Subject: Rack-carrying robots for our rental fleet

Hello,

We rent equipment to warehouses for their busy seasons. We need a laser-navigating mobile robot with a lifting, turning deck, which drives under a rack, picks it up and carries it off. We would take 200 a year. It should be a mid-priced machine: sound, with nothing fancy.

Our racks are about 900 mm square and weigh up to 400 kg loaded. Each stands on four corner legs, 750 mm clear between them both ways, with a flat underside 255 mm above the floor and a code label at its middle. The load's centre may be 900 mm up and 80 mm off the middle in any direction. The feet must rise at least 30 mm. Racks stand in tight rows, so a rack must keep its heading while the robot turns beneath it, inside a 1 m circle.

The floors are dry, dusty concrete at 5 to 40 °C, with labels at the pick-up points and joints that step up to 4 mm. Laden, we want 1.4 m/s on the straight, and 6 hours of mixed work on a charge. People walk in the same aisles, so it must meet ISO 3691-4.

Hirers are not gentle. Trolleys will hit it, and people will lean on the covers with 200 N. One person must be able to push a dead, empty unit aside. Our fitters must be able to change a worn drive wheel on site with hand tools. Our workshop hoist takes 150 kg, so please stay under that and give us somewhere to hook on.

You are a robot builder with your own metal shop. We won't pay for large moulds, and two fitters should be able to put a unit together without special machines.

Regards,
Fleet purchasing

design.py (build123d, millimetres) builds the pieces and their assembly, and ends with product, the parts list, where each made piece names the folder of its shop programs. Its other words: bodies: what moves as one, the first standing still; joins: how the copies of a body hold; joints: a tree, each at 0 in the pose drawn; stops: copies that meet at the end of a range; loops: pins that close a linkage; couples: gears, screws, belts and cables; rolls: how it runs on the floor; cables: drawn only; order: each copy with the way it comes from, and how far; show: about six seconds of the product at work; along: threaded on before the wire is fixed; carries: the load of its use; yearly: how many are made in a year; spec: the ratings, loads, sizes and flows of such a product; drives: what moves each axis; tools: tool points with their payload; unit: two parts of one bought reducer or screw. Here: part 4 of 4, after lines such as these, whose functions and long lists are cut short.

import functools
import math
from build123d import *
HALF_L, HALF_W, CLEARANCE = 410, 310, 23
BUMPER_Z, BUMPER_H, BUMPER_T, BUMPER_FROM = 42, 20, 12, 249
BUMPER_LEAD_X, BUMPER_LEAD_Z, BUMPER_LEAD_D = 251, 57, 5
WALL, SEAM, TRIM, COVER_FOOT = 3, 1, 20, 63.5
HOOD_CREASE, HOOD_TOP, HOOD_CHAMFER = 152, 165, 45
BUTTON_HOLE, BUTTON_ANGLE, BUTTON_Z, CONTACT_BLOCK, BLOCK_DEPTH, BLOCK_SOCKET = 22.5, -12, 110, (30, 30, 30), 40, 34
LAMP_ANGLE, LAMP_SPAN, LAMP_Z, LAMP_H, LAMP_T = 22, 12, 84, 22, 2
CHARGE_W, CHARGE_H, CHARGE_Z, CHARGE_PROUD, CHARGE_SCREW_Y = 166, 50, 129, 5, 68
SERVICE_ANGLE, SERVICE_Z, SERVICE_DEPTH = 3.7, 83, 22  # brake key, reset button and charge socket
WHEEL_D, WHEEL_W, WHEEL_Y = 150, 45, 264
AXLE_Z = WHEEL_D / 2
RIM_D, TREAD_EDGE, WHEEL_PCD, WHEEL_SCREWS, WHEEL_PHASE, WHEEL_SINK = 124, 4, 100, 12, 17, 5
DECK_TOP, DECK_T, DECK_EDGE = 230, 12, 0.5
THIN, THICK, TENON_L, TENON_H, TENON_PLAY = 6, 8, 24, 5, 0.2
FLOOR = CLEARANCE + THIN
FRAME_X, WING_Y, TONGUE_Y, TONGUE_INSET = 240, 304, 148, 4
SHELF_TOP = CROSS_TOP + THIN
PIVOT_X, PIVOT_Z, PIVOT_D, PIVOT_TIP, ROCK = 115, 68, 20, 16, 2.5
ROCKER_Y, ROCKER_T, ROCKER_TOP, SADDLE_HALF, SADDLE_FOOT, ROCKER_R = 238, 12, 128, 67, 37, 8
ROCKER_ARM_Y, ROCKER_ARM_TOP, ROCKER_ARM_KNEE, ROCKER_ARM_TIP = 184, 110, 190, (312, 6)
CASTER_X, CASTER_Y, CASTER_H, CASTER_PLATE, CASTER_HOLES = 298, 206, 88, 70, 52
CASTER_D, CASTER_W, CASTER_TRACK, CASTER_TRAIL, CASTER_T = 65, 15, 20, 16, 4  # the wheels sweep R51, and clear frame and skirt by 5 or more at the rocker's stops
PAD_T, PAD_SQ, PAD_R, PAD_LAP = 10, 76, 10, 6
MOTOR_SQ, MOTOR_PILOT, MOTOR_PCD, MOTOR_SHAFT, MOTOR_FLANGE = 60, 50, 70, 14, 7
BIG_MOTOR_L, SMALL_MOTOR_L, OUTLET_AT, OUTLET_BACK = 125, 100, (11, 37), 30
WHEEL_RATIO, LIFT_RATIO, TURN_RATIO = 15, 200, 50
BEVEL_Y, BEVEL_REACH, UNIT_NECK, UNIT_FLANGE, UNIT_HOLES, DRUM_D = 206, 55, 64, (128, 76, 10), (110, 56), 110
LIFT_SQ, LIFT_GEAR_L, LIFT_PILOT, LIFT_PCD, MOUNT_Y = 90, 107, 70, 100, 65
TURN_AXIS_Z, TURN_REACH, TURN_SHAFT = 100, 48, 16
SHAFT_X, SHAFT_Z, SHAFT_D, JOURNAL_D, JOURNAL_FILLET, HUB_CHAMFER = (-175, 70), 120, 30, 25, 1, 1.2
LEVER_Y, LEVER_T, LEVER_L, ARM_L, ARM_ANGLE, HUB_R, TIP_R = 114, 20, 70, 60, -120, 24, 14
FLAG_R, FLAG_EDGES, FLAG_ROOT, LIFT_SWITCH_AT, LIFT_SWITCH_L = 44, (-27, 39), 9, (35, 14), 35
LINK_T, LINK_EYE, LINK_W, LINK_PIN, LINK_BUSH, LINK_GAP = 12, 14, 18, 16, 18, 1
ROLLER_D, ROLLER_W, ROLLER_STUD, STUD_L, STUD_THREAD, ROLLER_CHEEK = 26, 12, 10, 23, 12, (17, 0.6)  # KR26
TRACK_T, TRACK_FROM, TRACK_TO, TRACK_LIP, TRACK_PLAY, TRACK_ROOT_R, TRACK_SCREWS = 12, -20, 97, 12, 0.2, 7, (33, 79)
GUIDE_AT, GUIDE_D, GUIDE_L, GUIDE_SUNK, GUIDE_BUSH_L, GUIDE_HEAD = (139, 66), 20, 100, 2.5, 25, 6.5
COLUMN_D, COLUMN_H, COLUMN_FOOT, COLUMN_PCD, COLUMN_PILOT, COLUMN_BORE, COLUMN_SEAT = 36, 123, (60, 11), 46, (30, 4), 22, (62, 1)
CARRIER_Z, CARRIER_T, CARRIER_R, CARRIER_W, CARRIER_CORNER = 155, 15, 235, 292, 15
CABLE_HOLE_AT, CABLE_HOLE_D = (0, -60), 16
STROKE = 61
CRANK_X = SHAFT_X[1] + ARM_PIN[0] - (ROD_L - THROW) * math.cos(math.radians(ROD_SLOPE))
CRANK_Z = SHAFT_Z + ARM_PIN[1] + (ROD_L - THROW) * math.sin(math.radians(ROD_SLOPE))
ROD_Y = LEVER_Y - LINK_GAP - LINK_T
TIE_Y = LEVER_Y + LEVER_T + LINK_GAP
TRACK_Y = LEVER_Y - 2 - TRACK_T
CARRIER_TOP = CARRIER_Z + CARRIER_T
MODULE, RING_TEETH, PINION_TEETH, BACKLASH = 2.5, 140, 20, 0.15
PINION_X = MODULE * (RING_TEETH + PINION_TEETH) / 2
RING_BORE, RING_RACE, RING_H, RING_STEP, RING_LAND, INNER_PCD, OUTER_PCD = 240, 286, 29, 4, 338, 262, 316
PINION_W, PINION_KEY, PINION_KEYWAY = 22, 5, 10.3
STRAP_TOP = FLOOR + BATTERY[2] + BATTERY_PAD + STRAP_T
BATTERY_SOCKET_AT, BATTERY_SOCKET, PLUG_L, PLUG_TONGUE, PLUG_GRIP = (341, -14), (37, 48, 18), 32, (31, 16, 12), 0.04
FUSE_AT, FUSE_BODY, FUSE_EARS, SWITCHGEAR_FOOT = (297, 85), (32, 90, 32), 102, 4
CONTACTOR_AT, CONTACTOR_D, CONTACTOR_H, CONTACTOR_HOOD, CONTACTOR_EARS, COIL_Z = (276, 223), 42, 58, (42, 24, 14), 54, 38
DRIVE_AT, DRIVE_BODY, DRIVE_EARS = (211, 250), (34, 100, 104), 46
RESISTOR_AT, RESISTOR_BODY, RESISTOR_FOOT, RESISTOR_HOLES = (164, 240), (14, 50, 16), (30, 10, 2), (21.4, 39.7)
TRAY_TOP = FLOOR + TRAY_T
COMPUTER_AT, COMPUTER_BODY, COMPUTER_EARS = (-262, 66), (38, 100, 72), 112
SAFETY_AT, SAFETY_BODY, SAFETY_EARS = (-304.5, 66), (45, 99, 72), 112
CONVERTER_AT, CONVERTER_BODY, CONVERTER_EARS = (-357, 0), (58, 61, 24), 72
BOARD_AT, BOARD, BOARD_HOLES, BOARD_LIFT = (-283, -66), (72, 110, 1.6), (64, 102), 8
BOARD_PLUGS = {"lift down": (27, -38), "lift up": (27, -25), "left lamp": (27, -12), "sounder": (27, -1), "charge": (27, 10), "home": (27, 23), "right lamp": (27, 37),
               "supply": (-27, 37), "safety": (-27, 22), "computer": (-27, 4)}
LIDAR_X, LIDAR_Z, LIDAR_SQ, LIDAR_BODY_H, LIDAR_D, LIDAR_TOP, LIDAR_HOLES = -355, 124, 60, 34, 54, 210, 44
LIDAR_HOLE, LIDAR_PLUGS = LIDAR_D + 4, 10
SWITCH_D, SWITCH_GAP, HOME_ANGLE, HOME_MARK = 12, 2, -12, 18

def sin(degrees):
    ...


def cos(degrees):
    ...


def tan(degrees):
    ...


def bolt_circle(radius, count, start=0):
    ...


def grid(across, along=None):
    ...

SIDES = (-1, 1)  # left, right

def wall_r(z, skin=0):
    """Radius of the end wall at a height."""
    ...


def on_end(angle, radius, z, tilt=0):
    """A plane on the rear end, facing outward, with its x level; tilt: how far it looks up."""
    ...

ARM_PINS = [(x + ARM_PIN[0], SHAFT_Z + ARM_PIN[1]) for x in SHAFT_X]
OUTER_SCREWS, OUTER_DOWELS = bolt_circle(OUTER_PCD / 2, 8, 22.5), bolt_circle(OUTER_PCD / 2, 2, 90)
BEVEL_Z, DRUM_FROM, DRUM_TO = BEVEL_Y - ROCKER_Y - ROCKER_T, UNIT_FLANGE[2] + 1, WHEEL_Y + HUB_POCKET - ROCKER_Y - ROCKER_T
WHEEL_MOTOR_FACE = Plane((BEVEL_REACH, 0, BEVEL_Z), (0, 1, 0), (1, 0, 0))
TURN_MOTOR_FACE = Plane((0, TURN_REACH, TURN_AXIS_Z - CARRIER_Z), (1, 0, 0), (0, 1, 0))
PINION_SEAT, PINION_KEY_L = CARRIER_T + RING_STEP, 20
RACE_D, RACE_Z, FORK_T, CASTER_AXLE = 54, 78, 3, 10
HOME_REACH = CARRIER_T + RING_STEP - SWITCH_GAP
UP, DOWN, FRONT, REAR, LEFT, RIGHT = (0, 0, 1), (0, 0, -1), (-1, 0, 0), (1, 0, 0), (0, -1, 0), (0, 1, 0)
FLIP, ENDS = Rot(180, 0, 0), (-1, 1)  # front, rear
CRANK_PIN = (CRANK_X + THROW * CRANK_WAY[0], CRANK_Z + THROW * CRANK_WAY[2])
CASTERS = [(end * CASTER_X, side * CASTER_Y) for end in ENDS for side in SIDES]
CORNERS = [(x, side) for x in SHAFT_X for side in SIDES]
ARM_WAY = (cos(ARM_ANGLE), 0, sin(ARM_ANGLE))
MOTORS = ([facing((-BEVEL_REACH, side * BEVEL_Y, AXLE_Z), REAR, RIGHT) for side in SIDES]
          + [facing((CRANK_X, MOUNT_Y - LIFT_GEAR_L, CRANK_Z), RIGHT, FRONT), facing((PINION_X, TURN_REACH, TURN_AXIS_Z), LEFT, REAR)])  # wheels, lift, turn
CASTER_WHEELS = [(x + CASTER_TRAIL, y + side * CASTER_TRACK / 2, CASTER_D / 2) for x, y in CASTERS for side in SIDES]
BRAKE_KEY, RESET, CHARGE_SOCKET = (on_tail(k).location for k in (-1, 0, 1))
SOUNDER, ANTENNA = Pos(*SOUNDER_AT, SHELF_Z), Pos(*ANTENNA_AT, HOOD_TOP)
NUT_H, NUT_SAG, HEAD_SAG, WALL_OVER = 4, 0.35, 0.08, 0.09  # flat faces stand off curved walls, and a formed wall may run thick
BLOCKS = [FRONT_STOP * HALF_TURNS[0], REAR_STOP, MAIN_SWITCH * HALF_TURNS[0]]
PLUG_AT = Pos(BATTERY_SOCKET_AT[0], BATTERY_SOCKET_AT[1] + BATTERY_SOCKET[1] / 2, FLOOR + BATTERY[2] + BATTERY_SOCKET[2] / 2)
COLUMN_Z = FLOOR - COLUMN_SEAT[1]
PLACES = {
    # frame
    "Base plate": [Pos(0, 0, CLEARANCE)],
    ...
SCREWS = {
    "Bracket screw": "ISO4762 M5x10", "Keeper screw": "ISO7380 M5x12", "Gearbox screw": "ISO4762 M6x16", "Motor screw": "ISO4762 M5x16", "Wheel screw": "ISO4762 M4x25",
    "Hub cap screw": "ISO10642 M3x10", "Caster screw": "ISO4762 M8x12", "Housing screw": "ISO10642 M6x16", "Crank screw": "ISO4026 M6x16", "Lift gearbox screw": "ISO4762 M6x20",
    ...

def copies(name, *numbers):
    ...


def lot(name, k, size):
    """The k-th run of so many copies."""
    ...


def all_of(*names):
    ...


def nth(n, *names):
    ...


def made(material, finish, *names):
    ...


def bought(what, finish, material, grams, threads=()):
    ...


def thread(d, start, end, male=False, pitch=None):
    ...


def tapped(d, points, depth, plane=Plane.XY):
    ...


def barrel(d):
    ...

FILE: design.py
def post_threads(d, length, stud):
    return [thread(d, (0, 0, 0), (0, 0, -stud), True), thread(d, (0, 0, length), (0, 0, length - 12))]


FRAME = ("Base plate", "Side wall", "Cross wall", "Lift mount", "Crank support", "Gusset", "Front pad", "Shelf", "Pivot lug", "Pivot seat", "Lug rib", "Floor rib", "Pivot rib",
         "Tail plate", "Notch bracket", "Panel tab", "Shelf tab", "Skirt stay")
MOTOR_HOLES = bolt_circle(MOTOR_PCD / 2, 4, 45)
BIG_MOTOR = "servo motor 48 V 400 W, 60 flange, 1.27 N m at 3000 rpm, with 24 V spring brake of 1.5 N m, absolute encoder and two flying leads"
SMALL_MOTOR = "servo motor 48 V 200 W, 60 flange, 0.64 N m at 3000 rpm, with 24 V spring brake of 0.7 N m, absolute encoder and two flying leads"
WHEEL_GEARBOX = "bevel planetary wheel gearbox 15:1, 60 N m, 4 kN on its sealed output bearings"
LIFT_GEARBOX = "planetary gearbox size 90, 200:1, 160 N m (250 peak), 6 kN on its taper roller output bearings, splined shaft DIN 5480 W 25 x 1.25 x 18"
TURN_GEARBOX = "right-angle planetary gearbox size 60, 50:1, 40 N m peak"
SLEWING_RING = "four-point ball slewing ring 240 x 355 x 33, 140 teeth of module 2.5, with lip seals"
CASTER = "twin-wheel AGV swivel caster 65, 16 offset, two polyurethane wheels 15 wide, ball races, 200 kg"
CAM_FOLLOWER = "cam follower KR26, sealed"
CHARGE_PLATE = "two-pole charging contact plate 60 V 40 A"
PROXIMITY = "inductive proximity switch M12, 4 mm, 24 V PNP"

PIECES = {
    **made("structural steel S355", "#3a3f45 paint", *FRAME, "Rocker", "Rocker boss", "Rocker arm", "Rear pad"),
    **made("structural steel S355", "#242426 paint", "Gear guard"),
    **made("mild steel S235", "zinc steel", "Cover bracket", "Keeper", "Battery strap", "Lidar stand", "Camera bracket"),
    **made("galvanised steel DX51D", "zinc steel", "Tray"),
    **made("structural steel S355", "zinc steel", "Left lever", "Push rod", "Tie link"),
    **made("alloy steel 42CrMo4", "zinc steel", "Right lever"),
    **made("steel C45", "blackened steel", "Cross shaft", "Track", "Shaft spacer"),
    **made("alloy steel 42CrMo4", "blackened steel", "Crank", "Crank pin", "Crank stub", "Pivot pin", "Short pin", "Long pin"),
    **made("case-hardening steel 16MnCr5", "blackened steel", "Pinion"),
    **made("phosphor bronze", "bronze", "Guide bush"),
    **made("hardened shaft steel", "steel", "Guide rod"),
    **made("aluminium 6061-T6", "aluminium", "Bearing housing", "Guide column"),
    **made("aluminium 6061-T6", "#242426 paint", "Carrier", "Deck spacer", "Deck", "Wheel rim", "Hub cap"),
    **made("stainless steel 304", "stainless steel", "Skirt"),
    **made("ABS", "#f2f2f6 plastic", "Front cover", "Rear cover"),
    **made("ABS", "#18181b plastic", "Rear panel", "Arch"),
    **made("TPU", "#c86a1a plastic", "Tread"),
    **made("foam", "black foam", "Strap pad"),
    **made("FR4", "green", "IO board"),
    **{name: {"bought": size} for name, size in SCREWS.items()},
    **{name: {"bought": SCREWS[name], "finish": "blackened steel"} for name in ("Wheel screw", "Hub cap screw", "Deck screw", "Panel screw", "Ring screw", "Charge screw", "Guard screw")},
    "Big motor": bought(BIG_MOTOR, "black paint", "aluminium", 1350), "Big rotor": bought(BIG_MOTOR, "steel", "steel", 450),
    "Small motor": bought(SMALL_MOTOR, "black paint", "aluminium", 1000), "Small rotor": bought(SMALL_MOTOR, "steel", "steel", 300),
    "Wheel gearbox": bought(WHEEL_GEARBOX, "aluminium", "steel", 2300, tapped(5, MOTOR_HOLES, 12, WHEEL_MOTOR_FACE)),
    "Wheel drum": bought(WHEEL_GEARBOX, "blackened steel", "steel", 1800, tapped(4, bolt_circle(WHEEL_PCD / 2, WHEEL_SCREWS, WHEEL_PHASE), 10, Plane.XY.offset(DRUM_TO))),
    "Wheel input": bought(WHEEL_GEARBOX, "steel", "steel", 90),
    "Lift gearbox": bought(LIFT_GEARBOX, "aluminium", "steel", 3300, tapped(6, bolt_circle(LIFT_PCD / 2, 4, 45), 15) + tapped(5, MOTOR_HOLES, 12, Plane((0, 0, -LIFT_GEAR_L), z_dir=DOWN))),
    "Lift output": bought(LIFT_GEARBOX, "steel", "steel", 1100), "Lift input": bought(LIFT_GEARBOX, "steel", "steel", 90),
    "Turn gearbox": bought(TURN_GEARBOX, "aluminium", "steel", 1500, tapped(5, MOTOR_HOLES, 14) + tapped(5, MOTOR_HOLES, 12, TURN_MOTOR_FACE)),
    "Turn output": bought(TURN_GEARBOX, "steel", "steel", 370, tapped(6, [(0, 0)], 14, Plane.XY.offset(PINION_SEAT + PINION_W - 0.5))),
    "Turn input": bought(TURN_GEARBOX, "steel", "steel", 90),
    "Inner ring": bought(SLEWING_RING, "blackened steel", "steel", 4400),
    "Geared ring": bought(SLEWING_RING, "blackened steel", "steel", 6500, tapped(8, OUTER_SCREWS, 18, Plane.XY.offset(RING_H + RING_STEP))),
    "Caster plate": bought(CASTER, "zinc steel", "steel", 270), "Caster fork": bought(CASTER, "zinc steel", "steel", 230), "Caster wheel": bought(CASTER, "#c86a1a plastic", "polyurethane", 120),
    "Roller stud": bought(CAM_FOLLOWER, "steel", "steel", 28, [thread(ROLLER_STUD, (0, 0, STUD_THREAD - STUD_L), (0, 0, -STUD_L), True, 1)]), "Roller": bought(CAM_FOLLOWER, "steel", "steel", 32),
    "Bearing inner ring": {"bought": "BEARING 6205"}, "Bearing outer ring": {"bought": "BEARING 6205"},
    "Pivot bush": bought("flanged bronze bush 20 x 24 x 20", "bronze", "bronze", 30),
    "Link bush": bought("maintenance-free PTFE-lined flanged bush 16 x 18 x 12, 140 MPa in slow swings", "bronze", "bronze", 6),
    "Crank bush": bought("maintenance-free PTFE-lined bush 25 x 28 x 8", "bronze", "bronze", 8),
    "Lever key": bought("parallel key DIN 6885 B 8 x 7 x 20", "steel", "steel", 8),
    "Pinion key": bought("parallel key DIN 6885 A 5 x 5 x 20", "steel", "steel", 4),
    "Pinion washer": bought("washer DIN 440 M6, 6.6 x 22 x 2", "zinc steel", "steel", 5),
    "Bearing shim": bought("support ring DIN 988 S 42 x 52 x 2.5", "steel", "steel", 14),
    "Bearing spring": bought("wave spring washer for a 6205 bearing, 42 x 51.5, 4 high when free, 130 N at 2.5", "steel", "spring steel", 3),
    "Loom clip": bought("push-mount wire saddle 23 x 13 with barbed stud for an 8 hole", "white plastic", "PA6", 2),
    "Lead grommet": bought("membrane grommet for a 5 hole", "black rubber", "rubber EPDM", 1),
    "Roller nut": {"bought": "ISO4032 M10x1"}, "E-clip": {"bought": "DIN6799 12"}, "Dowel": {"bought": "ISO2338 6x20"}, "Standoff": {"bought": "STANDOFF M3x8"},
    "Buffer": bought("stop bolt 16 x 15 with M6 stud and a 3 mm hard polyurethane cap", "zinc steel", "steel", 21, [thread(6, (0, 0, 0), (0, 0, -THIN), True)]),
    "Grommet": bought("split rubber grommet for a 16 hole", "black rubber", "rubber EPDM", 4),
    "Hood post": bought("hexagon spacer M5 x 130", "zinc steel", "steel", 55, post_threads(5, HOOD_TOP - WALL - TRAY_TOP, 8)),
    "Floor pane": bought("toughened, anti-reflective glass pane 96 x 80 x 3", "clear", "glass", 57),
    "Cable duct": bought("open wiring duct 30 x 30 with retaining lips, 300 long", "#8c9094 plastic", "PVC", 85),
    "Battery": bought("LiFePO4 battery 51.2 V 20 Ah, 80 A peak, with protection board, thermistors, enable input, CAN and a keyed power socket", "#27508c paint", "steel", 10500),
    "Battery plug": bought("keyed, finger-safe two-pole battery plug 50 A with two pilot contacts", "#b02a20 plastic", "PC", 45),
    "Fuse holder": bought("finger-safe fuse block 80 V with a 50 A bolt-down fuse, branch fuses of 15 A and 5 A, and a return bar", "#b02a20 plastic", "PA6", 160),
    "Contactor": bought("sealed DC contactor 100 A, 42 across and 58 high, with terminal hood, 24 V coil and mirror contact", "black plastic", "PA6", 190),
    "Servo drive": bought("two-channel servo drive 48 V, 2 x 12 A (30 A peak), with precharge, braking chopper, CANopen, brake outputs with override input, encoder outputs and safe torque off", "#6f7479 paint", "aluminium", 620),
    "Braking resistor": bought("aluminium-cased braking resistor 6.8 ohm 50 W, 1 kJ in a pulse, with insulated flying leads", "#c9a227 paint", "aluminium", 35),
    "Computer": bought("fanless navigation computer 24 V 25 W with inertial sensor, PoE switch, CAN and wireless client", "#4a4e54 paint", "aluminium", 520),
    "Safety relay": bought("programmable two-channel safety relay 24 V, 45 wide, with speed and direction monitor for two encoders, delayed outputs, Ethernet, and inputs for safety edges, a scanner and two proximity switches", "#e6c01c plastic", "PA6", 290),
    "Converter": bought("isolated DC converter 48 V to 24 V 150 W, current limited", "aluminium", "aluminium", 190),
    "Lidar": bought("2D safety lidar 270 degrees, 24 V 4 W, with Ethernet, two safety outputs and inputs that select one of eight fields", "#38383c plastic", "PC", 250, tapped(4, grid(LIDAR_HOLES), -8)),
    "Camera": bought("code reading camera with ring light, power over Ethernet, 4 W", "#38383c paint", "aluminium", 110),
    "Lift switch": bought(PROXIMITY + ", 35 long", "nickel", "brass", 22, [thread(SWITCH_D, (0, 0, 0), (0, 0, -THICK), True, 1)]),
    "Home switch": bought(PROXIMITY + ", 40 long", "nickel", "brass", 25, [thread(SWITCH_D, (0, 0, 0), (0, 0, -HOME_REACH), True, 1)]),
    "Charge block": bought(CHARGE_PLATE, "black plastic", "PA6", 230), "Charge contact": bought(CHARGE_PLATE, "copper", "copper", 95),
    "Stop button": bought("emergency stop button 22 mm, for a block with two NC contacts, 24 V 3 A", "#d01c1c plastic", "PA6", 35, barrel(22)),
    "Reset button": bought("short-body push button 22 mm, one NO contact, 24 V 3 A", "#1f5fbf plastic", "PA6", 25, barrel(22)),
    "Main switch": bought("rotary switch 22 mm, for a block with two NO contacts, 60 V DC 6 A", "black plastic", "PA6", 35, barrel(22)),
    "Contact block": bought("clip-on two-pole contact block 30 x 30 for 22 mm buttons and switches, 60 V DC 6 A, with plug-in socket", "black plastic", "PA6", 30),
    "Stop legend": bought("yellow backing disc 60 for a 22 mm emergency stop", "#e6c01c plastic", "PA6", 3),
    "Brake key": bought("short-body key switch 22 mm, one NO and one NC contact, 24 V 3 A", "black plastic", "PA6", 30, barrel(22)),
    "Charge socket": bought("keyed two-pole charging socket 22 mm with shrouded contacts and a cap, 60 V 15 A", "black plastic", "PA6", 25, barrel(22)),
    "Sounder": bought("panel sounder 22 mm, 24 V 20 mA", "black plastic", "PA6", 20, barrel(22)),
    "Antenna": bought("stud-mount wireless antenna 2.4 and 5 GHz", "#8c888c plastic", "ABS", 60, barrel(SWITCH_D)),
    "Panel nut": bought("panel nut M22 x 1", "black plastic", "PA6", 3, [thread(22, (0, 0, 0), (0, 0, NUT_H), pitch=1)]),
    "Antenna nut": bought("lock nut M12 x 1", "nickel", "brass", 4, [thread(SWITCH_D, (0, 0, 0), (0, 0, NUT_H), pitch=1)]),
    "Lamp": bought("self-adhesive LED signal lamp strip 24 V 2 W", "#aeb6c0 plastic", "silicone", 8),
    "Bumper": bought("safety edge 20 x 12, EPDM, with 8k2 contact strip, self-adhesive", "#1e1e20 rubber", "rubber EPDM", 190),
}

SIDE_NAMES = ("left", "right")
CORNER_NAMES = [f"{end} {side}" for end in ("front", "rear") for side in SIDE_NAMES]
TWIN_NAMES = [f"{corner} caster {twin}" for corner in CORNER_NAMES for twin in "ab"]
SHAFT_NAMES = ("front shaft", "rear shaft")

BODIES = {
    "chassis": ["Base plate-1"],
    **{f"{side} rocker": nth(k + 1, "Rocker", "Rocker boss", "Rocker arm", "Rear pad", "Wheel gearbox", "Big motor") + nth(k + 3, "Caster plate")
       + lot("Pivot bush", k, 2) + lot("Gearbox screw", k, 4) + lot("Motor screw", k, 4) + lot("Caster screw", k + 2, 4)
       for k, side in enumerate(SIDE_NAMES)},
    **{f"{side} wheel": nth(k + 1, "Wheel drum", "Wheel rim", "Tread", "Hub cap") + lot("Wheel screw", k, WHEEL_SCREWS) + lot("Hub cap screw", k, 3) for k, side in enumerate(SIDE_NAMES)},
    **{f"{side} rotor": nth(k + 1, "Big rotor", "Wheel input") for k, side in enumerate(SIDE_NAMES)},
    **{f"{corner} swivel": nth(k + 1, "Caster fork") for k, corner in enumerate(CORNER_NAMES)},
    **{twin: nth(k + 1, "Caster wheel") for k, twin in enumerate(TWIN_NAMES)},
    **{f"{corner} roller": nth(k + 1, "Roller") for k, corner in enumerate(CORNER_NAMES)},
    **{shaft: nth(k + 1, "Cross shaft", "Left lever", "Right lever") + [c for name in ("Lever key", "Shaft spacer", "Bearing inner ring", "Roller stud", "Roller nut") for c in lot(name, k, 2)] + pins
       for k, (shaft, pins) in enumerate(zip(SHAFT_NAMES, (["Short pin-1", "E-clip-1"], ["Long pin-1", "E-clip-2"])))},
    "crank": nth(1, "Crank", "Crank bush", "Crank pin", "Crank screw", "Lift output"),
    "lift rotor": ["Big rotor-3", "Lift input-1"],
    "push rod": ["Push rod-1"] + lot("Link bush", 0, 2),
    "tie link": ["Tie link-1"] + lot("Link bush", 1, 2),
    "carrier": all_of("Carrier", "Gear guard", "Guard screw", "Grommet", "Track", "Track screw", "Guide rod", "Rod screw", "Inner ring", "Ring screw", "Home switch", "Turn gearbox", "Turn gearbox screw", "Small motor")
    + lot("Motor screw", 3, 4) + lot("Dowel", 0, 2) + ["Camera-2"] + lot("Camera screw", 1, 2),
    "pinion": all_of("Pinion", "Pinion key", "Pinion washer", "Pinion screw", "Turn output"),
    "turn rotor": all_of("Small rotor", "Turn input"),
    "deck": all_of("Deck", "Deck screw", "Deck spacer", "Spacer screw", "Geared ring") + lot("Dowel", 1, 2),
}


def joined(how, firsts, seconds):
    seconds = seconds * len(firsts) if len(seconds) == 1 else seconds
    return [[a, b, how] for a, b in zip(firsts, seconds)]


def twice(names):
    return [name for name in names for _ in range(2)]


JOINS = [
    # MAG fillet welds of leg 4. There are none in the reliefs under the lift mount and the crank support, over the pivot seats,
    # on the frame's end faces below the pads, or on a side that faces the tray or the battery.
    *joined("weld", all_of("Side wall", "Cross wall", "Lift mount", "Crank support", "Gusset", "Pivot lug", "Lug rib", "Floor rib", "Pivot rib", "Tail plate", "Skirt stay", "Panel tab"), ["Base plate-1"]),
    *joined("weld", twice(all_of("Cross wall", "Pivot rib")), copies("Side wall") * 4),
    *joined("weld", all_of("Gusset", "Front pad", "Shelf", "Pivot seat", "Notch bracket"), copies("Side wall") * 5),
    *joined("weld", all_of("Side wall", "Lift mount", "Crank support"), ["Floor rib-1"]),
    *joined("weld", ["Lift mount-1"], ["Pivot rib-1"]),
    *joined("weld", all_of("Gusset", "Shelf tab"), all_of("Front pad", "Shelf")),
    *joined("weld", copies("Lug rib") * 2, twice(all_of("Side wall", "Pivot lug"))),
    *joined("weld", all_of("Rocker", "Rocker arm", "Rear pad"), all_of("Rocker boss", "Rocker boss", "Rocker arm")),
    *joined("press", copies("Pivot bush"), twice(copies("Rocker boss"))),
    *joined("press", copies("Guide bush"), copies("Guide column")),
    *joined("press", copies("Link bush"), twice(["Push rod-1", "Tie link-1"])),
    *joined("press", all_of("Crank pin", "Crank bush"), ["Crank-1"]),
    *joined("press", copies("Bearing inner ring"), twice(copies("Cross shaft"))),
    *joined("press", copies("Dowel"), twice(["Inner ring-1", "Geared ring-1"])),
    *joined("press", copies("Standoff"), ["Tray-1"]),
    # by its sprung contacts
    *joined("press", ["Battery plug-1"], ["Battery-1"]),
    # by their own clips
    *joined("clamp", copies("Contact block"), all_of("Stop button", "Main switch")),
    # by their barbs
    *joined("snap", copies("Loom clip"), twice(twice(copies("Side wall")))),
    # cast on
    *joined("overmould", copies("Tread"), copies("Wheel rim")),
    # by their own adhesive tape
    *joined("glue", copies("Bumper"), copies("Skirt")),
    *joined("glue", copies("Lamp"), ["Rear panel-1"]),
    *joined("glue", copies("Strap pad"), ["Battery strap-1"]),
    # bedded in silicone
    *joined("glue", ["Floor pane-1"], ["Base plate-1"]),
]


def hinge(name, on, at, axis, moves=None, **words):
    return {"name": name, "type": "hinge", "on": on, "moves": moves or name, "at": list(at), "axis": list(axis), **words}


CASTER_BODIES = ["chassis", "chassis", "left rocker", "right rocker"]
JOINTS = [
    # A level floor holds the rockers still. Between their buffers, a drive wheel can stand 9 above or below the line of its side's casters.
    *[hinge(f"{name} rocker", "chassis", (PIVOT_X, side * BEVEL_Y, PIVOT_Z), RIGHT, range=[-ROCK, ROCK]) for side, name in zip(SIDES, SIDE_NAMES)],
    *[hinge(f"{name} wheel", f"{name} rocker", (0, side * (WHEEL_Y + WHEEL_W / 2), AXLE_Z), LEFT) for side, name in zip(SIDES, SIDE_NAMES)],
    *[hinge(f"{name} rotor", f"{name} rocker", (-BEVEL_REACH, side * BEVEL_Y, AXLE_Z), FRONT) for side, name in zip(SIDES, SIDE_NAMES)],
    *[hinge(f"{name} swivel", on, (x, y, RACE_Z), UP) for name, on, (x, y) in zip(CORNER_NAMES, CASTER_BODIES, CASTERS)],
    *[hinge(twin, f"{CORNER_NAMES[k // 2]} swivel", at, LEFT) for k, (twin, at) in enumerate(zip(TWIN_NAMES, CASTER_WHEELS))],
    hinge("lift crank", "chassis", (CRANK_X, MOUNT_Y, CRANK_Z), LEFT, "crank", range=[0, 180]),
    hinge("lift rotor", "chassis", (CRANK_X, MOUNT_Y - LIFT_GEAR_L, CRANK_Z), LEFT),
    hinge("push rod", "crank", (CRANK_PIN[0], ROD_Y + LINK_T / 2, CRANK_PIN[1]), LEFT),
    *[hinge(name, "chassis", (x, 0, SHAFT_Z), LEFT) for name, x in zip(SHAFT_NAMES, SHAFT_X)],
    hinge("tie link", "rear shaft", (ARM_PINS[1][0], TIE_Y + LINK_T / 2, ARM_PINS[1][1]), LEFT),
    *[hinge(f"{name} roller", SHAFT_NAMES[k // 2], (x + LEVER_L, side * (TRACK_Y + TRACK_T / 2), SHAFT_Z), LEFT) for k, (name, (x, side)) in enumerate(zip(CORNER_NAMES, CORNERS))],
    {"name": "lift", "type": "slide", "on": "chassis", "moves": "carrier", "at": [*GUIDE_AT, COLUMN_Z + COLUMN_H - GUIDE_BUSH_L / 2], "axis": list(UP), "range": [0, STROKE]},
    hinge("deck turn", "carrier", (0, 0, CARRIER_TOP + RING_H / 2), UP, "deck"),
    hinge("pinion", "carrier", (PINION_X, 0, CARRIER_Z), UP),
    hinge("turn rotor", "carrier", (PINION_X, TURN_REACH, TURN_AXIS_Z), RIGHT),
]


def put(names, way=UP, travel=40, **words):
    return {"put": names, "from": list(way), "travel": travel, **words}


def along_axis(names, travel=None, sign=1):
    """Puts copies in along their own axes, one step for each direction."""
    ways = {}
    for copy in names:
        name, _, number = copy.rpartition("-")
        ways.setdefault(tuple(round(sign * v, 6) for v in Plane(PLACES[name][int(number) - 1]).z_dir), []).append(copy)
    return [put(batch, way, travel or 45) for way, batch in ways.items()]


def group(name, first, *steps):
    return {"group": name, "steps": [{"put": first}, *steps]}


def motor_steps(k, motor):
    return [*along_axis(motor, 40, -1), *along_axis(lot("Motor screw", k, 4), 130)]


def caster(k):
    return nth(k + 1, "Caster plate", "Caster fork") + lot("Caster wheel", k, 2)


def caster_screws(k):
    """The fork is swung clear of each screw in turn."""
    return [{"put": [copy], "path": [[0, 0, -CASTER_T - PAD_T], [0, math.copysign(TRIM, v), 0], [0, 0, -CASTER_H]]} for copy, (_, v) in zip(lot("Caster screw", k, 4), grid(CASTER_HOLES))]


def rocker_steps(k):
    """The rocker comes down tail first, slides its pad under the shelf, and is swung level between its lugs."""
    n, name, out, tilt, slide = k + 1, f"{SIDE_NAMES[k]} rocker", (0, SIDES[k], 0), 20, 100
    return [
        group(name, nth(n, "Rocker"), put(nth(n, "Rocker boss"), out, 100), put(nth(n, "Rocker arm"), (0, -SIDES[k], 0)), put(nth(n, "Rear pad"), DOWN, 60),
              *along_axis(lot("Pivot bush", k, 2), sign=-1),
              {"put": nth(n, "Wheel gearbox", "Wheel drum", "Wheel input"), "from": list(DOWN), "travel": 100}, *along_axis(lot("Gearbox screw", k, 4)),
              *motor_steps(k, nth(n, "Big motor", "Big rotor"))),
        {"put": [f"@{name}"], "turn": {"at": [FRAME_X, 0, ROCKER_ARM_TOP], "axis": list(RIGHT), "angle": tilt}, "path": [[-slide * cos(tilt), 0, slide * sin(tilt)], [0, 0, 200]]},
        put(nth(n, "Pivot pin"), out, 140),
        {"put": nth(n, "Keeper"), "path": [[0, 0, -4], [0, 40 * SIDES[k], 0]]}, *along_axis(lot("Keeper screw", k, 2)),
    ]


def shaft_steps(k):
    return group(SHAFT_NAMES[k], nth(k + 1, "Cross shaft"), put(lot("Lever key", k, 2), ARM_WAY),
                 *[put([copy], (0, side, 0), 60) for copy, side in zip(nth(k + 1, "Left lever", "Right lever") + lot("Shaft spacer", k, 2), SIDES * 2)],
                 *[put(nth(2 * k + 1 + j, "Bearing inner ring", "Bearing outer ring"), (0, side, 0)) for j, side in enumerate(SIDES)],
                 *[put(nth(2 * k + 1 + j, "Roller stud", "Roller"), (0, -side, 0)) for j, side in enumerate(SIDES)],
                 *along_axis(lot("Roller nut", k, 2)))


def housing_steps(k):
    """One arm holds the shaft while the other pushes its two housings in."""
    return [step for side, ring in zip(SIDES, nth(k + 1, "Bearing spring", "Bearing shim")) for n in [2 * k + 1 + (side > 0)]
            for step in (group(f"housing {n}", nth(n, "Bearing housing"), *along_axis([ring])), put([f"@housing {n}"], (0, side, 0)), *along_axis(lot("Housing screw", n - 1, 4)))]


ORDER = [
    # The side walls are welded on two flanged mandrels, which hold their four bored seats in line and the walls square; a third, on the same fixture, holds the lift mount's seat.
    {"put": ["Base plate-1"]}, put(all_of("Lift mount", "Crank support")), put(copies("Side wall")), put(all_of("Cross wall", "Floor rib", "Pivot rib"), UP, 140),
    put(copies("Gusset"), UP, 140), put(all_of("Pivot seat", "Pivot lug"), UP, 140), put(copies("Lug rib"), UP, 140), put(copies("Front pad"), FRONT, 180), put(all_of("Tail plate", "Shelf")),
    put(all_of("Notch bracket", "Panel tab", "Shelf tab", "Skirt stay")),
    # Here the column seats are milled, the pivots and the stub's seat are reamed, and the frame is tapped and powder-coated, before anything is screwed to it.
    *[step for k in range(4) for step in (group(f"column {k + 1}", nth(k + 1, "Guide column"), put(nth(k + 1, "Guide bush"), UP, 60)), put([f"@column {k + 1}"], UP, 140))],
    *along_axis(copies("Column screw"), 140),
    put(["Floor pane-1"], UP, 140),
    # The linkage goes in link by link, each held by the frame before the next comes.
    group("push rod", ["Push rod-1"], *along_axis(lot("Link bush", 0, 2), sign=-1)),
    group("crank", ["Crank-1"], put(["Crank bush-1"], RIGHT), put(["@push rod"], DOWN, 60), put(["Crank pin-1"], LEFT, 60)),
    put(["@crank"], UP, 140), put(["Crank stub-1"], RIGHT), *along_axis(copies("Stub screw")),
    group("lift drive", nth(1, "Lift gearbox", "Lift output", "Lift input"), *motor_steps(2, nth(3, "Big motor", "Big rotor"))),
    put(["@lift drive"], LEFT, 300), *along_axis(copies("Lift gearbox screw"), 110), *along_axis(copies("Crank screw")),
    shaft_steps(0), shaft_steps(1),
    group("tie link", ["Tie link-1"], *along_axis(lot("Link bush", 1, 2), sign=-1)),
    group("front linkage", ["@front shaft"], put(["@tie link"], RIGHT), put(["Short pin-1"], RIGHT, 60), put(["E-clip-1"], UP, 15)),
    put(["@front linkage"], UP, 150), *housing_steps(0), put(["@rear shaft"], UP, 150), *housing_steps(1), put(["Long pin-1"], RIGHT, 70), put(["E-clip-2"], UP, 15),
    *[{"put": copies("Track", j + 1, j + 3), "path": [[0, -side * (TRACK_T + 2), 0], [0, 0, 80]]} for j, side in enumerate(SIDES)],
    group("floor camera", ["Camera bracket-1"], put(["Camera-1"], DOWN), *along_axis(lot("Camera screw", 0, 2))),
    put(["@floor camera"], UP, 140), *along_axis(copies("Camera bracket screw"), 140),
    *along_axis(copies("Lift switch")), put(copies("Buffer")),
    *rocker_steps(0), *rocker_steps(1),
    *[step for k in range(4) for step in (put(caster(k), DOWN, 80), *caster_screws(k))],
    *along_axis(copies("Loom clip"), 14), put(all_of("Servo drive", "Braking resistor"), UP, 120), *along_axis(all_of("Servo drive screw", "Resistor screw"), 120),
    *[put(lot("Cover bracket", k, 2), (0, side, 0)) for k, side in enumerate(SIDES)], *along_axis(copies("Bracket screw"), 60),
    put(copies("Battery"), UP, 140), put(all_of("Charge block", "Charge contact"), REAR), *along_axis(copies("Charge screw")),
    group("strap", ["Battery strap-1"], put(["Strap pad-1"], DOWN, 80), put(all_of("Fuse holder", "Cable duct")), *along_axis(lot("Switchgear screw", 0, 2) + copies("Duct screw"))),
    put(["@strap"], UP, 100), *along_axis(copies("Strap screw"), 80), put(copies("Contactor"), UP, 100), *along_axis(copies("Switchgear screw")[2:], 80),
    group("lidar", ["Lidar stand-1"], put(["Lidar-1"]), *along_axis(copies("Lidar screw"), 100)),
    group("controls", ["Tray-1"], put(copies("Standoff"), DOWN), put(all_of("Computer", "Safety relay", "Converter", "IO board")), *along_axis(all_of("Unit screw", "Board screw"), 90),
          put(["@lidar"], UP, 100), *along_axis(copies("Stand screw"), 100)),
    put(["@controls"], UP, 140), *along_axis(all_of("Tray screw", "Hood post"), 60),
    group("turn drive", nth(1, "Turn gearbox", "Turn output", "Turn input"), *motor_steps(3, nth(1, "Small motor", "Small rotor"))),
    group("carrier", ["Carrier-1"], put(copies("Guide rod"), DOWN), *along_axis(copies("Rod screw")), put(["@turn drive"], DOWN, 60), *along_axis(copies("Turn gearbox screw")),
          put(["Pinion key-1"], (cos(180 / PINION_TEETH), sin(180 / PINION_TEETH), 0)), put(["Pinion-1"]), put(["Pinion washer-1"]), put(["Pinion screw-1"]),
          put(["Home switch-1"], DOWN), put(["Grommet-1"]), put(["Camera-2"]), *along_axis(lot("Camera screw", 1, 2)),
          put(["Gear guard-1"], UP, 70), *along_axis(copies("Guard screw"))),
    # The rods find their bushes first; then the pockets slide down over the tracks and set them under their screws.
    # The rods' screws are finger tight until the carrier is down and each rod has centred itself in its bush; they are torqued before the slewing ring covers them.
    put(["@carrier"], UP, 140), *along_axis(copies("Track screw")),
    group("slewing ring", all_of("Inner ring", "Geared ring"), put(lot("Dowel", 0, 2), DOWN), put(lot("Dowel", 1, 2))),
    put(["@slewing ring"]), *along_axis(copies("Ring screw")), put(["Deck spacer-1"]), *along_axis(copies("Spacer screw")),
    put(copies("Arch"), UP, 180), *along_axis(copies("Arch screw"), 160),
    *[step for k, end in enumerate(ENDS) for step in (group(f"skirt {k + 1}", nth(k + 1, "Skirt"), put(nth(k + 1, "Bumper"), (end, 0, 0), 200), *along_axis(lot("Lead grommet", k, 2))), put([f"@skirt {k + 1}"], (end, 0, 0), 340))],
    *along_axis(all_of("Skirt screw", "Stay screw")),
    group("rear cover", ["Rear cover-1"], put(["Sounder-1"]), put(["Panel nut-2"], DOWN)),
    group("front cover", ["Front cover-1"], *along_axis(["Stop legend-1", "Antenna-1"]), *along_axis(["Antenna nut-1"], sign=-1),
          *along_axis(["Stop button-1"]), *along_axis(["Panel nut-1"], sign=-1), *along_axis(["Contact block-1"], sign=-1)),
    group("panel", ["Rear panel-1"], put(copies("Lamp"), REAR), *along_axis(["Stop button-2", *all_of("Main switch", "Brake key", "Reset button", "Charge socket")]),
          *along_axis(copies("Panel nut")[2:], sign=-1), *along_axis(copies("Contact block", 2, 3), sign=-1)),
    # The battery is plugged in once all else is wired. Each cover's leads have a service loop, and are plugged in while it is held off.
    # The panel and the rear cover slide off under the deck, which bares the plug and the fuses.
    put(["Battery plug-1"], RIGHT, 20), put(["@front cover"], UP, 180), put(["@rear cover"], REAR, 420), *along_axis(copies("Cover screw")),
    put(["@panel"], REAR, 100), *along_axis(copies("Panel screw")),
    # The tread is cast round its rim, and turned on it.
    *[step for k, name in enumerate(SIDE_NAMES) for step in (group(f"{name} wheel", nth(k + 1, "Wheel rim"), {"put": nth(k + 1, "Tread"), "in_place": "poured"}), put([f"@{name} wheel"], (0, SIDES[k], 0), 60))],
    *along_axis(copies("Wheel screw")), *along_axis(copies("Hub cap")), *along_axis(copies("Hub cap screw")),
    put(["Deck-1"]), *along_axis(copies("Deck screw")),
]

# ---- Cables
RED, BLACK, ORANGE, GREEN, GREY, YELLOW, VIOLET = (f"{colour} plastic" for colour in ("#c0281e", "#18181b", "#e07818", "#2f8a4a", "#8c9094", "#e6c01c", "#6a3fa0"))
POWER_D, CHARGE_D, MOTOR_D, ENCODER_D, DATA_D, SIGNAL_D, LEAD_D, BEND = 6, 5, 7, 5, 4, 3, 2, 3.3
LANE_Y, LANE_Z, LANE_PITCH, CROSS_Z, REAR_ENTRY_Z, GAP_Y = 179, 126, 5, STRAP_TOP + 20, STRAP_TOP + 10, 148


def cable(d, finish, *route):
    """Straight runs between corners, each rounded to BEND diameters. A body's name fixes what follows to that body; the chassis comes first."""
    body, corners = "chassis", []
    for item in route:
        if isinstance(item, str):
            body = item
        else:
            corners.append((body, Vector(item)))
    through = []
    for k, (body, at) in enumerate(corners):
        ways = [(b[1] - a[1]).normalized() for a, b in zip(corners[max(k - 1, 0):k + 1], corners[max(k - 1, 0) + 1:k + 2])]
        reach = BEND * d * tan(ways[0].get_angle(ways[-1]) / 2)
        for sign, way in zip((-1, 1), ways):
            through.append([body, [round(v, 2) for v in at + way * sign * reach], [round(v, 4) for v in way]])
    return {"d": d, "finish": finish, "through": through}


def lane(side, k, *xs):
    """The loom along a side wall has two columns of lanes."""
    return [(x, side * (LANE_Y + LANE_PITCH * (k % 2)), LANE_Z + LANE_PITCH * (k // 2)) for x in xs]


def upright(x, y, z, top):
    """From a socket that faces up, to the height where its cable turns."""
    return [(x, y, z), (x, y, top)]

def drive_plug(side, column, row, top):
    return upright(DRIVE_AT[0] + 8 * column, side * (DRIVE_AT[1] + 19 * row), FLOOR + DRIVE_BODY[2] + 6, top)[::-1]


def computer_plug(column, row, top):
    return upright(COMPUTER_AT[0] + 9 * column, COMPUTER_AT[1] + 24 * (row - 1.5), TRAY_TOP + COMPUTER_BODY[2] + 6, top)


def safety_plug(u, v, top):
    return upright(SAFETY_AT[0] + u, SAFETY_AT[1] + v, TRAY_TOP + SAFETY_BODY[2] + 6, top)


def converter_plug(y, top):
    return upright(CONVERTER_AT[0] + 18, y, TRAY_TOP + CONVERTER_BODY[2] + 6, top)


def board_plug(name, top):
    return upright(BOARD_AT[0] + BOARD_PLUGS[name][0], BOARD_AT[1] + BOARD_PLUGS[name][1], FLOOR + BOARD_LIFT + BOARD[2], top)


def leaving(place, start, way, run):
    """From a terminal of a piece, given in the piece's own coordinates, to the first corner."""
    return [tuple((place * Pos(Vector(start) + Vector(way) * s)).position) for s in (0, run)]


def motor_lead(k, power, run):
    return leaving(MOTORS[k], (OUTLET_AT[0] * (1 if power else -1), OUTLET_AT[1], OUTLET_BACK - (SMALL_MOTOR_L if k == 3 else BIG_MOTOR_L)), DOWN, run)


def fuse_end(u, side, y):
    """From an end of the fuse block, along the strap."""
    return [(FUSE_AT[0] + u, FUSE_AT[1] + side * FUSE_BODY[1] / 2, CROSS_Z), (FUSE_AT[0] + u, y, CROSS_Z)]


def fuse_rear(x, y):
    return [(x, y, REAR_ENTRY_Z), (FUSE_AT[0] + FUSE_BODY[0] / 2, y, REAR_ENTRY_Z)]


def stud(side, u):
    """Where a cable enters the hood of the charge contactor (left) or the main contactor (right), from the robot's middle."""
    return CONTACTOR_AT[0] + u, side * (CONTACTOR_AT[1] - CONTACTOR_HOOD[1] / 2), CROSS_Z


def coil(side):
    x, z = CONTACTOR_AT[0], SHELF_TOP + COIL_Z
    return [*lane(side, 4, x), (x, side * LANE_Y, z), (x, side * (CONTACTOR_AT[1] - CONTACTOR_D / 2 - 4), z)]


def battery_lead(u):
    return leaving(PLUG_AT, (u, PLUG_L, 0), RIGHT, 8)


def charge_lead(side):
    return [(392, side * CHARGE_W / 2, CHARGE_Z), (392, side * 92, CHARGE_Z), (378, side * GAP_Y, CHARGE_Z)]


def block_lead(k, v, run):
    """Into the contact block of the front stop button (0), the rear one (1) or the main switch (2)."""
    return leaving(BLOCKS[k], (CONTACT_BLOCK[0] / 2 + 6, v, -BLOCK_SOCKET), REAR, run)[::-1]


def service_lead(place, way, run):
    return leaving(place, Vector(way) * 10 + Vector(0, 0, 5 - SERVICE_DEPTH), way, run)


def rear_block_lead(side, k):
    """From the loom over the shelf, and in a service loop to the rear stop button or the main switch."""
    corner, end = block_lead(k, 0, 50)
    return [*lane(side, 3, 238), (256, side * 186, 146), (304, side * 186, 148), (*corner[:2], 158), corner, end]


def wheel_cables(k):
    """They turn back in a loop at the motor's tail, are tied along the rocker, and leave it over the pivot, where it moves least."""
    side, leads = SIDES[k], []
    for power, d, finish, z, rise_x, row, top in ((True, MOTOR_D, ORANGE, 120, 156, -1, 190), (False, ENCODER_D, GREEN, 112, 168, -2, 168)):
        inner, y = power == (side < 0), side * (ROCKER_Y - 1 - d / 2)
        lead, plug = motor_lead(k, power, 44 if inner else 26), drive_plug(side, -1, row, top)
        leads.append(cable(d, finish, f"{SIDE_NAMES[k]} rocker", *lead, (lead[1][0], side * (288 if inner else 276), z), (-80, y, z), (SADDLE_HALF, y, z),
                           "chassis", (rise_x, plug[0][1], z), (rise_x, plug[0][1], top), *plug))
    return leads


def resistor_leads(side):
    x, z = RESISTOR_AT[0], FLOOR + RESISTOR_BODY[2] / 2
    inner, outer = ([(x, side * (RESISTOR_AT[1] + end * (RESISTOR_BODY[1] / 2 + run)), z) for run in (0, 11)] for end in ENDS)
    return [cable(SIGNAL_D, GREY, *inner, (*inner[1][:2], 75), (176, side * 265, 90), (176, side * 265, 152), *drive_plug(side, -1, 0.8, 152)),
            cable(SIGNAL_D, GREY, *outer, (*outer[1][:2], 152), *drive_plug(side, -1, 1.2, 152))]


def lamp_lead(side):
    hole = leaving(on_end(side * (LAMP_ANGLE - LAMP_SPAN / 2 + 1), wall_r(LAMP_Z), LAMP_Z).location, (0, 0, 0), DOWN, 14)
    return [*lane(side, 0, 200), (222, side * 160, 135), (262, side * 160, 130), (266, side * 160, 158), (308, side * 145, 158), (314, side * 145, 104), (*hole[1][:2], 104), *hole[::-1]]


def bumper_lead(end):
    return [(end * BUMPER_LEAD_X, y, z) for y, z in ((290, BUMPER_LEAD_Z), (HALF_W + 8, BUMPER_LEAD_Z), (HALF_W + 8, BUMPER_Z + BUMPER_H / 2 - 2))]


def lift_switch_lead(k, lane_k):
    """Out through the right wall's door, and up into the loom."""
    tail, (x, y, _) = leaving(PLACES["Lift switch"][k], (0, 0, LIFT_SWITCH_L - THICK), UP, 11)
    z = lane(1, lane_k, 0)[0][2]
    return [*lane(1, lane_k, -246, x - 28), (x, y, z), (x, y, tail[2]), tail]


def lidar_plug(side, run):
    return leaving(PLACES["Lidar"][0], (LIDAR_SQ / 2 + 8, side * LIDAR_PLUGS, 16), REAR, run)


# The cables that reach the carrier and the rockers are of drag chain grade. Those of the carrier hang free in long bows, which take up the stroke.
#   What crosses the robot at the rear lies in the duct or behind it, out of the gear guard's way.
# Rail 51.2 V: battery (20 Ah, 80 A peak) - keyed plug - 50 A fuse - main contactor - both servo drives, and back by the return bar, in 10 mm2; 35 A rated in all.
#   The charge plate feeds the fuse through the charge contactor, 20 A in 6 mm2, and is dead until the robot has docked.
#   The charge socket reaches the battery through its own 15 A fuse and no contactor, so a hand charger wakes and fills a pack that has cut itself off.
#   Each drive's chopper switches its braking resistor on at 59 V, over the charger's 57.6. The two take 2 x 510 W, on the drives' side of the contactor, so a laden stop
#   (830 W at first, 660 J) or lowering (260 J) needs no help from the pack, be it full, cold or switched off.
#   The rail is isolated from the frame and stays under 60 V, so no metal needs an earth; the drives, the resistors and the tray pass their heat into the base plate.
# Rail 24 V, 4 A of the converter's 6: 5 A branch fuse - main switch - converter, in 1 mm2 - IO board, which has a fuse for each branch: 2 A for the computer (1.4 A with
#   the cameras, in 0.33 mm2), 3 A for the safety relay (2.1 A with the lidar, the main contactor's coil, the drives' logic and the four brakes, in 0.5 mm2), and 1 A for
#   the board's own outputs (0.5 A). The main switch's second pole closes the battery's enable loop through the plug's pilot contacts: with it off, the pack's terminals
#   are dead and both contactors open.
# Left drive: left wheel motor and lift motor. Right drive: right wheel motor and turn motor. Each motor has an orange lead (3 x 1.5 mm2 for 11 A rated and
#   30 A peak, and a pair from the drive's brake output) and a green one from its encoder, plugged into the same channel. The lift's and the turn's channels are
#   limited to their gearboxes' peak; the turn's brake passes 31 N m of the 40 at most.
# Safety relay: every stop is made by the motors (SS1). The relay has the drives ramp down, the wheels at 1 m/s2, and watches both wheel encoders; at standstill,
#   or if the ramp is missed, it takes off the torque and the brakes close. The yellow cable to the drives carries their 24 V, the stop demand, torque-off and the encoders' copies.
#   The lidar's field makes a protective stop: the contactor stays shut, and the robot drives on by itself 2 s after the field is clear.
#   The relay selects that field by the measured speed. At every speed it reaches 150 or more past the stopping distance, with 0.1 s to react: 1600 ahead of the bumper
#   at full speed (1390 to stop), and 250 at 0.3 m/s (75 to stop) and under. To drive in between a rack's legs the field is narrowed, and keeps its length.
#   Wherever the lidar does not see the way (in reverse, on to the dock, and turning with less than 0.5 m round it), the relay limits the bumpers' speed to 0.06 m/s (SLS, SDI).
#   A touch then stops it in 5.6: 2 to close the strip, 1.8 in the relay's 30 ms and 1.8 of ramp. The bumper is 12 thick, and stands 7 proud of the charge plate.
#   Both lift switches' signals pass straight through the IO board to the relay, in two 0.14 mm2 cores of its supply cable. It frees reversing (SDI, on the mean of both wheels)
#   only with "down" on and "up" off, so a raised rack is never backed into anyone; each lift shows up a stuck switch.
#   The stop buttons and bumpers also open the main contactor, at standstill, and latch until the reset button is pressed. That is at the rear, outside the lidar's view.
# Brake key: it breaks the stop chain and puts 24 V on both wheel brakes, so that the robot can be pushed. The computer shuts down with 5% of the charge left for this.
# Computer: lidar and safety relay by Ethernet, both cameras by Ethernet with power; CAN to the right drive, on to the left drive and to the battery; RS-485 to the IO board; the antenna.
# IO board: inputs from the two lift switches and the deck's home switch; outputs to both lamps, the sounder and the charge contactor's coil.
CABLES = [
    # battery plug to fuse block: plus, minus and the enable loop
    cable(POWER_D, RED, *battery_lead(-6), *fuse_rear(335, 76)),
    cable(POWER_D, BLACK, *battery_lead(6), *fuse_rear(347, 86)),
    cable(SIGNAL_D, GREY, *battery_lead(-14), *fuse_rear(327, 66)),
    # fuse block to main contactor, to the drives, and back
    cable(POWER_D, RED, fuse_end(-10, 1, CONTACTOR_AT[1])[0], stud(1, 11)),
    cable(POWER_D, RED, stud(1, -11), (265, -180, CROSS_Z), *drive_plug(-1, 1, 0, CROSS_Z)),
    cable(POWER_D, RED, (CONTACTOR_AT[0] - CONTACTOR_HOOD[0] / 2, CONTACTOR_AT[1], CROSS_Z), (244, CONTACTOR_AT[1], CROSS_Z), *drive_plug(1, 1, 0, CROSS_Z)),
    *[cable(POWER_D, BLACK, *fuse_end(10, side, side * 254), *drive_plug(side, 1, 1, CROSS_Z)) for side in SIDES],
    # each drive's chopper to its braking resistor
    *resistor_leads(-1), *resistor_leads(1),
    # charge plate to charge contactor, to the fuse block, and back; charge socket to the fuse block
    cable(CHARGE_D, RED, *charge_lead(-1), (321, -GAP_Y, CHARGE_Z), (321, -GAP_Y, 184), (287, -172, 184), stud(-1, 11)),
    cable(CHARGE_D, RED, *fuse_end(-10, -1, -152), (270, -190, CROSS_Z), stud(-1, -6)),
    cable(CHARGE_D, BLACK, *charge_lead(1), (346, GAP_Y, CHARGE_Z), (346, GAP_Y, REAR_ENTRY_Z), *fuse_rear(346, 96)),
    cable(POWER_D, GREY, *service_lead(CHARGE_SOCKET, REAR, 15), (391, 101, 90), (379, GAP_Y, 112), (335, GAP_Y, 112), (335, GAP_Y, REAR_ENTRY_Z), *fuse_rear(335, 107)),
    # branch fuse and enable loop to the main switch, to the converter, and what that feeds
    cable(DATA_D, RED, *fuse_end(0, -1, -176), (314, -208, 170), (314, -236, 170), *block_lead(2, -7, 34)),
    cable(SIGNAL_D, RED, *converter_plug(-16, 80), (-316, -16, 80), (-316, -130, 131), *lane(-1, 3, -290), *rear_block_lead(-1, 2)),
    cable(SIGNAL_D, BLACK, *converter_plug(-8, 88), (-310, -8, 88), (-310, -130, 136), *lane(-1, 5, -284, 238), (238, -269, 136), (225, -269, 136)),
    cable(DATA_D, GREY, *converter_plug(2, 76), *board_plug("supply", 76)[::-1]),
    cable(DATA_D, GREY, *board_plug("safety", 70), (-300, -10, 128), *safety_plug(5, -41, 128)[::-1]),
    cable(DATA_D, GREY, *board_plug("computer", 70), (-290, -20, 134), *computer_plug(-1, 1, 134)[::-1]),
    # motors, brakes and encoders
    *wheel_cables(0), *wheel_cables(1),
    cable(MOTOR_D, ORANGE, *motor_lead(2, True, 12), (-46, -172, 118), (-46, -216, 119), (20, -220, 140), (96, -220, 140), (140, -288, 178), *drive_plug(-1, -1, 2, 178)),
    cable(ENCODER_D, GREEN, *motor_lead(2, False, 12), (-24, -172, 118), (-24, -204, 118), (22, -200, 139), (112, -206, 141), (138, -250, 168), *drive_plug(-1, -1, 0, 168)),
    cable(MOTOR_D, ORANGE, "carrier", *motor_lead(3, True, 32), "chassis", (114, 236, 199), (140, 284, 197), *drive_plug(1, -1, 2, 190)),
    cable(ENCODER_D, GREEN, "carrier", *motor_lead(3, False, 40), "chassis", (128, 232, 166), (140, 262, 166), *drive_plug(1, -1, 0, 168)),
    # CAN, and the stop demand with torque-off
    cable(DATA_D, VIOLET, *computer_plug(1, 3, 141), *lane(1, 7, -256, 236), (236, 184, 168), *drive_plug(1, 1, -2.2, 168)),
    cable(DATA_D, YELLOW, *safety_plug(5, 41, 136), *lane(1, 5, -300, 243), (243, 184, 176), *drive_plug(1, 1, -1.2, 176)),
    cable(DATA_D, VIOLET, *drive_plug(1, 1, -1.8, 184)[::-1], (255, 165, 184), (255, -165, 184), *drive_plug(-1, 1, -1.8, 184)),
    cable(DATA_D, YELLOW, *drive_plug(1, 1, -0.8, 194)[::-1], (255, 170, 194), (255, -170, 194), *drive_plug(-1, 1, -1, 194)),
    cable(DATA_D, VIOLET, *drive_plug(-1, 1, -2.2, 166)[::-1], (221, -160, 166), (218, -110, 140), (235, -110, 140)),
    # stop circuit
    cable(SIGNAL_D, YELLOW, *safety_plug(5, 8, 146), (-240, 90, 136), *lane(1, 4, -246), *coil(1)),
    cable(DATA_D, YELLOW, *safety_plug(-12, 8, 140), (-336, 100, 140), (-336, 118, 46), (-366, 126, 46), (-368, 146, 84), (-366, 146, 110), *block_lead(0, 0, 6)),
    cable(DATA_D, YELLOW, *safety_plug(-5, 41, 131), *lane(1, 3, -310), *rear_block_lead(1, 1)),
    cable(SIGNAL_D, YELLOW, *safety_plug(-12, -41, 124), (-322, -130, 126), *lane(-1, 1, -298, 212), (236, -GAP_Y, 133), (296, -146, 108), (378, -GAP_Y, 108), (386, -100, 84), (391, -55, 60),
          *service_lead(RESET, LEFT, 13)[::-1]),
    cable(SIGNAL_D, YELLOW, *service_lead(BRAKE_KEY, FRONT, 15), (387, -100, 91), (378, -GAP_Y, 114), (310, -GAP_Y, 114), (243, -GAP_Y, 152), (243, -288, 162), *drive_plug(-1, 1, 2, 162)),
    cable(DATA_D, YELLOW, *lidar_plug(1, 15), *safety_plug(4, -12, 140)[::-1]),
    cable(DATA_D, GREEN, *safety_plug(15, 12, 126), *computer_plug(-1, 3, 126)[::-1]),
    cable(LEAD_D, BLACK, *safety_plug(-5, 17, 146), (-315, 150, 146), (-BUMPER_LEAD_X, 290, 146), *bumper_lead(-1)),
    cable(LEAD_D, BLACK, *safety_plug(5, 31, 126), (-288, 110, 126), *lane(1, 1, -288, 234), (234, 270, 120), (BUMPER_LEAD_X, 290, 120), *bumper_lead(1)),
    # lidar, cameras and antenna
    cable(DATA_D, GREEN, *lidar_plug(-1, 14), *computer_plug(-1, 0, 146)[::-1]),
    cable(DATA_D, GREEN, *leaving(PLACES["Camera"][0], (26, 0, 12), REAR, 110), (-140, 0, 92), (-202, 0, 92), (-202, 30, 128), *computer_plug(1, 0, 128)[::-1]),
    cable(DATA_D, GREEN, "carrier", *leaving(PLACES["Camera"][1], (26, 0, 12), REAR, 34), (*CABLE_HOLE_AT, 140), (-30, -45, 142),
          "chassis", (-200, -25, 142), (-215, 40, 142), *computer_plug(1, 1, 142)[::-1]),
    cable(SIGNAL_D, BLACK, *leaving(ANTENNA, (-6, 0, -11), FRONT, 24), (-262, -255, 148), (-295, -255, 148), (-290, -100, 154), *computer_plug(-1, 2, 154)[::-1]),
    # proximity switches, lamps, sounder and charge contactor
    cable(SIGNAL_D, GREY, *board_plug("lift down", 108), (-224, -60, 145), (-222, 70, 132), (-246, 140, 131), *lift_switch_lead(0, 2)),
    cable(SIGNAL_D, GREY, *board_plug("lift up", 112), (-230, -55, 135), (-228, 70, 136), (-234, 120, 142), (-246, 145, 141), *lift_switch_lead(1, 6)),
    cable(SIGNAL_D, GREY, *board_plug("home", 141), *lane(-1, 7, -256, 150), (195, -150, 143), "carrier", (185, -60, 112), *leaving(PLACES["Home switch"][0], (0, 0, 40 - HOME_REACH), UP, 20)[::-1]),
    cable(SIGNAL_D, GREY, *board_plug("left lamp", 126), *lane(-1, 0, -256), *lamp_lead(-1)),
    cable(SIGNAL_D, GREY, *board_plug("right lamp", 141), (-236, 60, 128), (-246, 130, 126), *lane(1, 0, -246), *lamp_lead(1)),
    cable(SIGNAL_D, GREY, *board_plug("sounder", 131), *lane(-1, 2, -256, 230), (236, -158, 150), (238, -158, 174), (324, -158, 174), (330, -130, 168), (324, -50, 167), (352, -50, 167),
          *leaving(SOUNDER, (0, 0, -16), DOWN, 13)[::-1]),
    cable(SIGNAL_D, GREY, *board_plug("charge", 136), *lane(-1, 4, -256), *coil(-1)),
]

PAYLOAD_KG, MOTOR_RPM, BIG_TORQUE, SMALL_TORQUE, LIFT_TORQUE, TURN_PEAK = 400, 3000, 1.27, 0.64, 160, 40
OVERLOAD = 30 / 11  # the drive's peak current over the motor's rated one
DECK_RATIO = TURN_RATIO * RING_TEETH / PINION_TEETH

product = {
    "name": "Laser-guided lifting robot with a turning deck, 400 kg",
    "yearly": 200,
    "pieces": PIECES,
    "bodies": BODIES,
    "joins": JOINS,
    "joints": JOINTS,
    "stops": [{"joint": f"{name} rocker", "at": way * ROCK, "between": [f"{piece}-{k + 1}", f"Buffer-{2 * k + 1 + (way > 0)}"]}
              for k, name in enumerate(SIDE_NAMES) for way, piece in zip(ENDS, ("Rocker", "Rocker arm"))],
    "loops": [
        {"between": ["push rod", "rear shaft"], "at": [ARM_PINS[1][0], ROD_Y + LINK_T / 2, ARM_PINS[1][1]], "axis": list(LEFT)},
        {"between": ["tie link", "front shaft"], "at": [ARM_PINS[0][0], TIE_Y + LINK_T / 2, ARM_PINS[0][1]], "axis": list(LEFT)},
        {"between": ["carrier", "rear right roller"], "type": "slot", "along": list(REAR), "at": [SHAFT_X[1] + LEVER_L, TRACK_Y + TRACK_T / 2, SHAFT_Z], "axis": list(LEFT)},
    ],
    "couples": [
        *[{"follows": f"{name} rotor", "drive": f"{name} wheel", "ratio": side * WHEEL_RATIO, "between": nth(k + 1, "Wheel input", "Wheel drum"), "unit": True} for k, (side, name) in enumerate(zip(SIDES, SIDE_NAMES))],
        {"follows": "lift rotor", "drive": "lift crank", "ratio": LIFT_RATIO, "between": nth(1, "Lift input", "Lift output"), "unit": True},
        {"follows": "pinion", "drive": "deck turn", "ratio": -RING_TEETH / PINION_TEETH, "between": nth(1, "Pinion", "Geared ring")},
        {"follows": "turn rotor", "drive": "pinion", "ratio": TURN_RATIO, "between": nth(1, "Turn input", "Turn output"), "unit": True},
    ],
    "drives": [
        *[{"joint": f"{name} wheel", "by": nth(k + 1, "Big motor", "Big rotor"), "rated": round(BIG_TORQUE * WHEEL_RATIO * 0.9), "peak": round(OVERLOAD * BIG_TORQUE * WHEEL_RATIO * 0.9),
           "speed": 6 * MOTOR_RPM / WHEEL_RATIO, "brake": True} for k, name in enumerate(SIDE_NAMES)],
        {"joint": "lift crank", "by": nth(3, "Big motor", "Big rotor"), "rated": LIFT_TORQUE, "peak": 250, "speed": 6 * MOTOR_RPM / LIFT_RATIO, "brake": True},  # the gearbox's ratings
        {"joint": "deck turn", "by": nth(1, "Small motor", "Small rotor"), "rated": round(SMALL_TORQUE * DECK_RATIO * 0.8), "peak": round(TURN_PEAK * RING_TEETH / PINION_TEETH * 0.95), "speed": round(6 * MOTOR_RPM / DECK_RATIO), "brake": True},
    ],
    "tools": [{"on": "Deck-1", "at": [0, 0, DECK_TOP], "payload_kg": PAYLOAD_KG}],
    "rolls": {"along": list(FRONT), "wheels": [[f"{name} wheel", f"Tread-{k + 1}"] for k, name in enumerate(SIDE_NAMES)] + [[twin, f"Caster wheel-{k + 1}"] for k, twin in enumerate(TWIN_NAMES)]},
    "cables": CABLES,
    "order": ORDER,
    "show": [
        {"move": {"roll": 500}, "seconds": 1.5},
        {"move": {"lift crank": 180}, "seconds": 2},
        {"move": {"deck turn": 90}, "seconds": 1.8},
        {"move": {"roll": 0}, "seconds": 1.5},
        {"move": {"deck turn": 0}, "seconds": 1.8},
        {"move": {"lift crank": 0}, "seconds": 2},
    ],
    "carries": [{"on": ["Deck-1"], "newtons": round(PAYLOAD_KG * 9.81)}],
    "spec": {"grams": 130000, "size": [2 * (HALF_L + BUMPER_T), 2 * (HALF_W + BUMPER_T), DECK_TOP], "volts": 51.2, "run_hours": 6,
             "work": [{"drive": "lift crank", "by": "motor", "out": "lift", "travel": 60, "newtons": round(PAYLOAD_KG * 9.81), "rated": 1000 * LIFT_TORQUE}]},
}
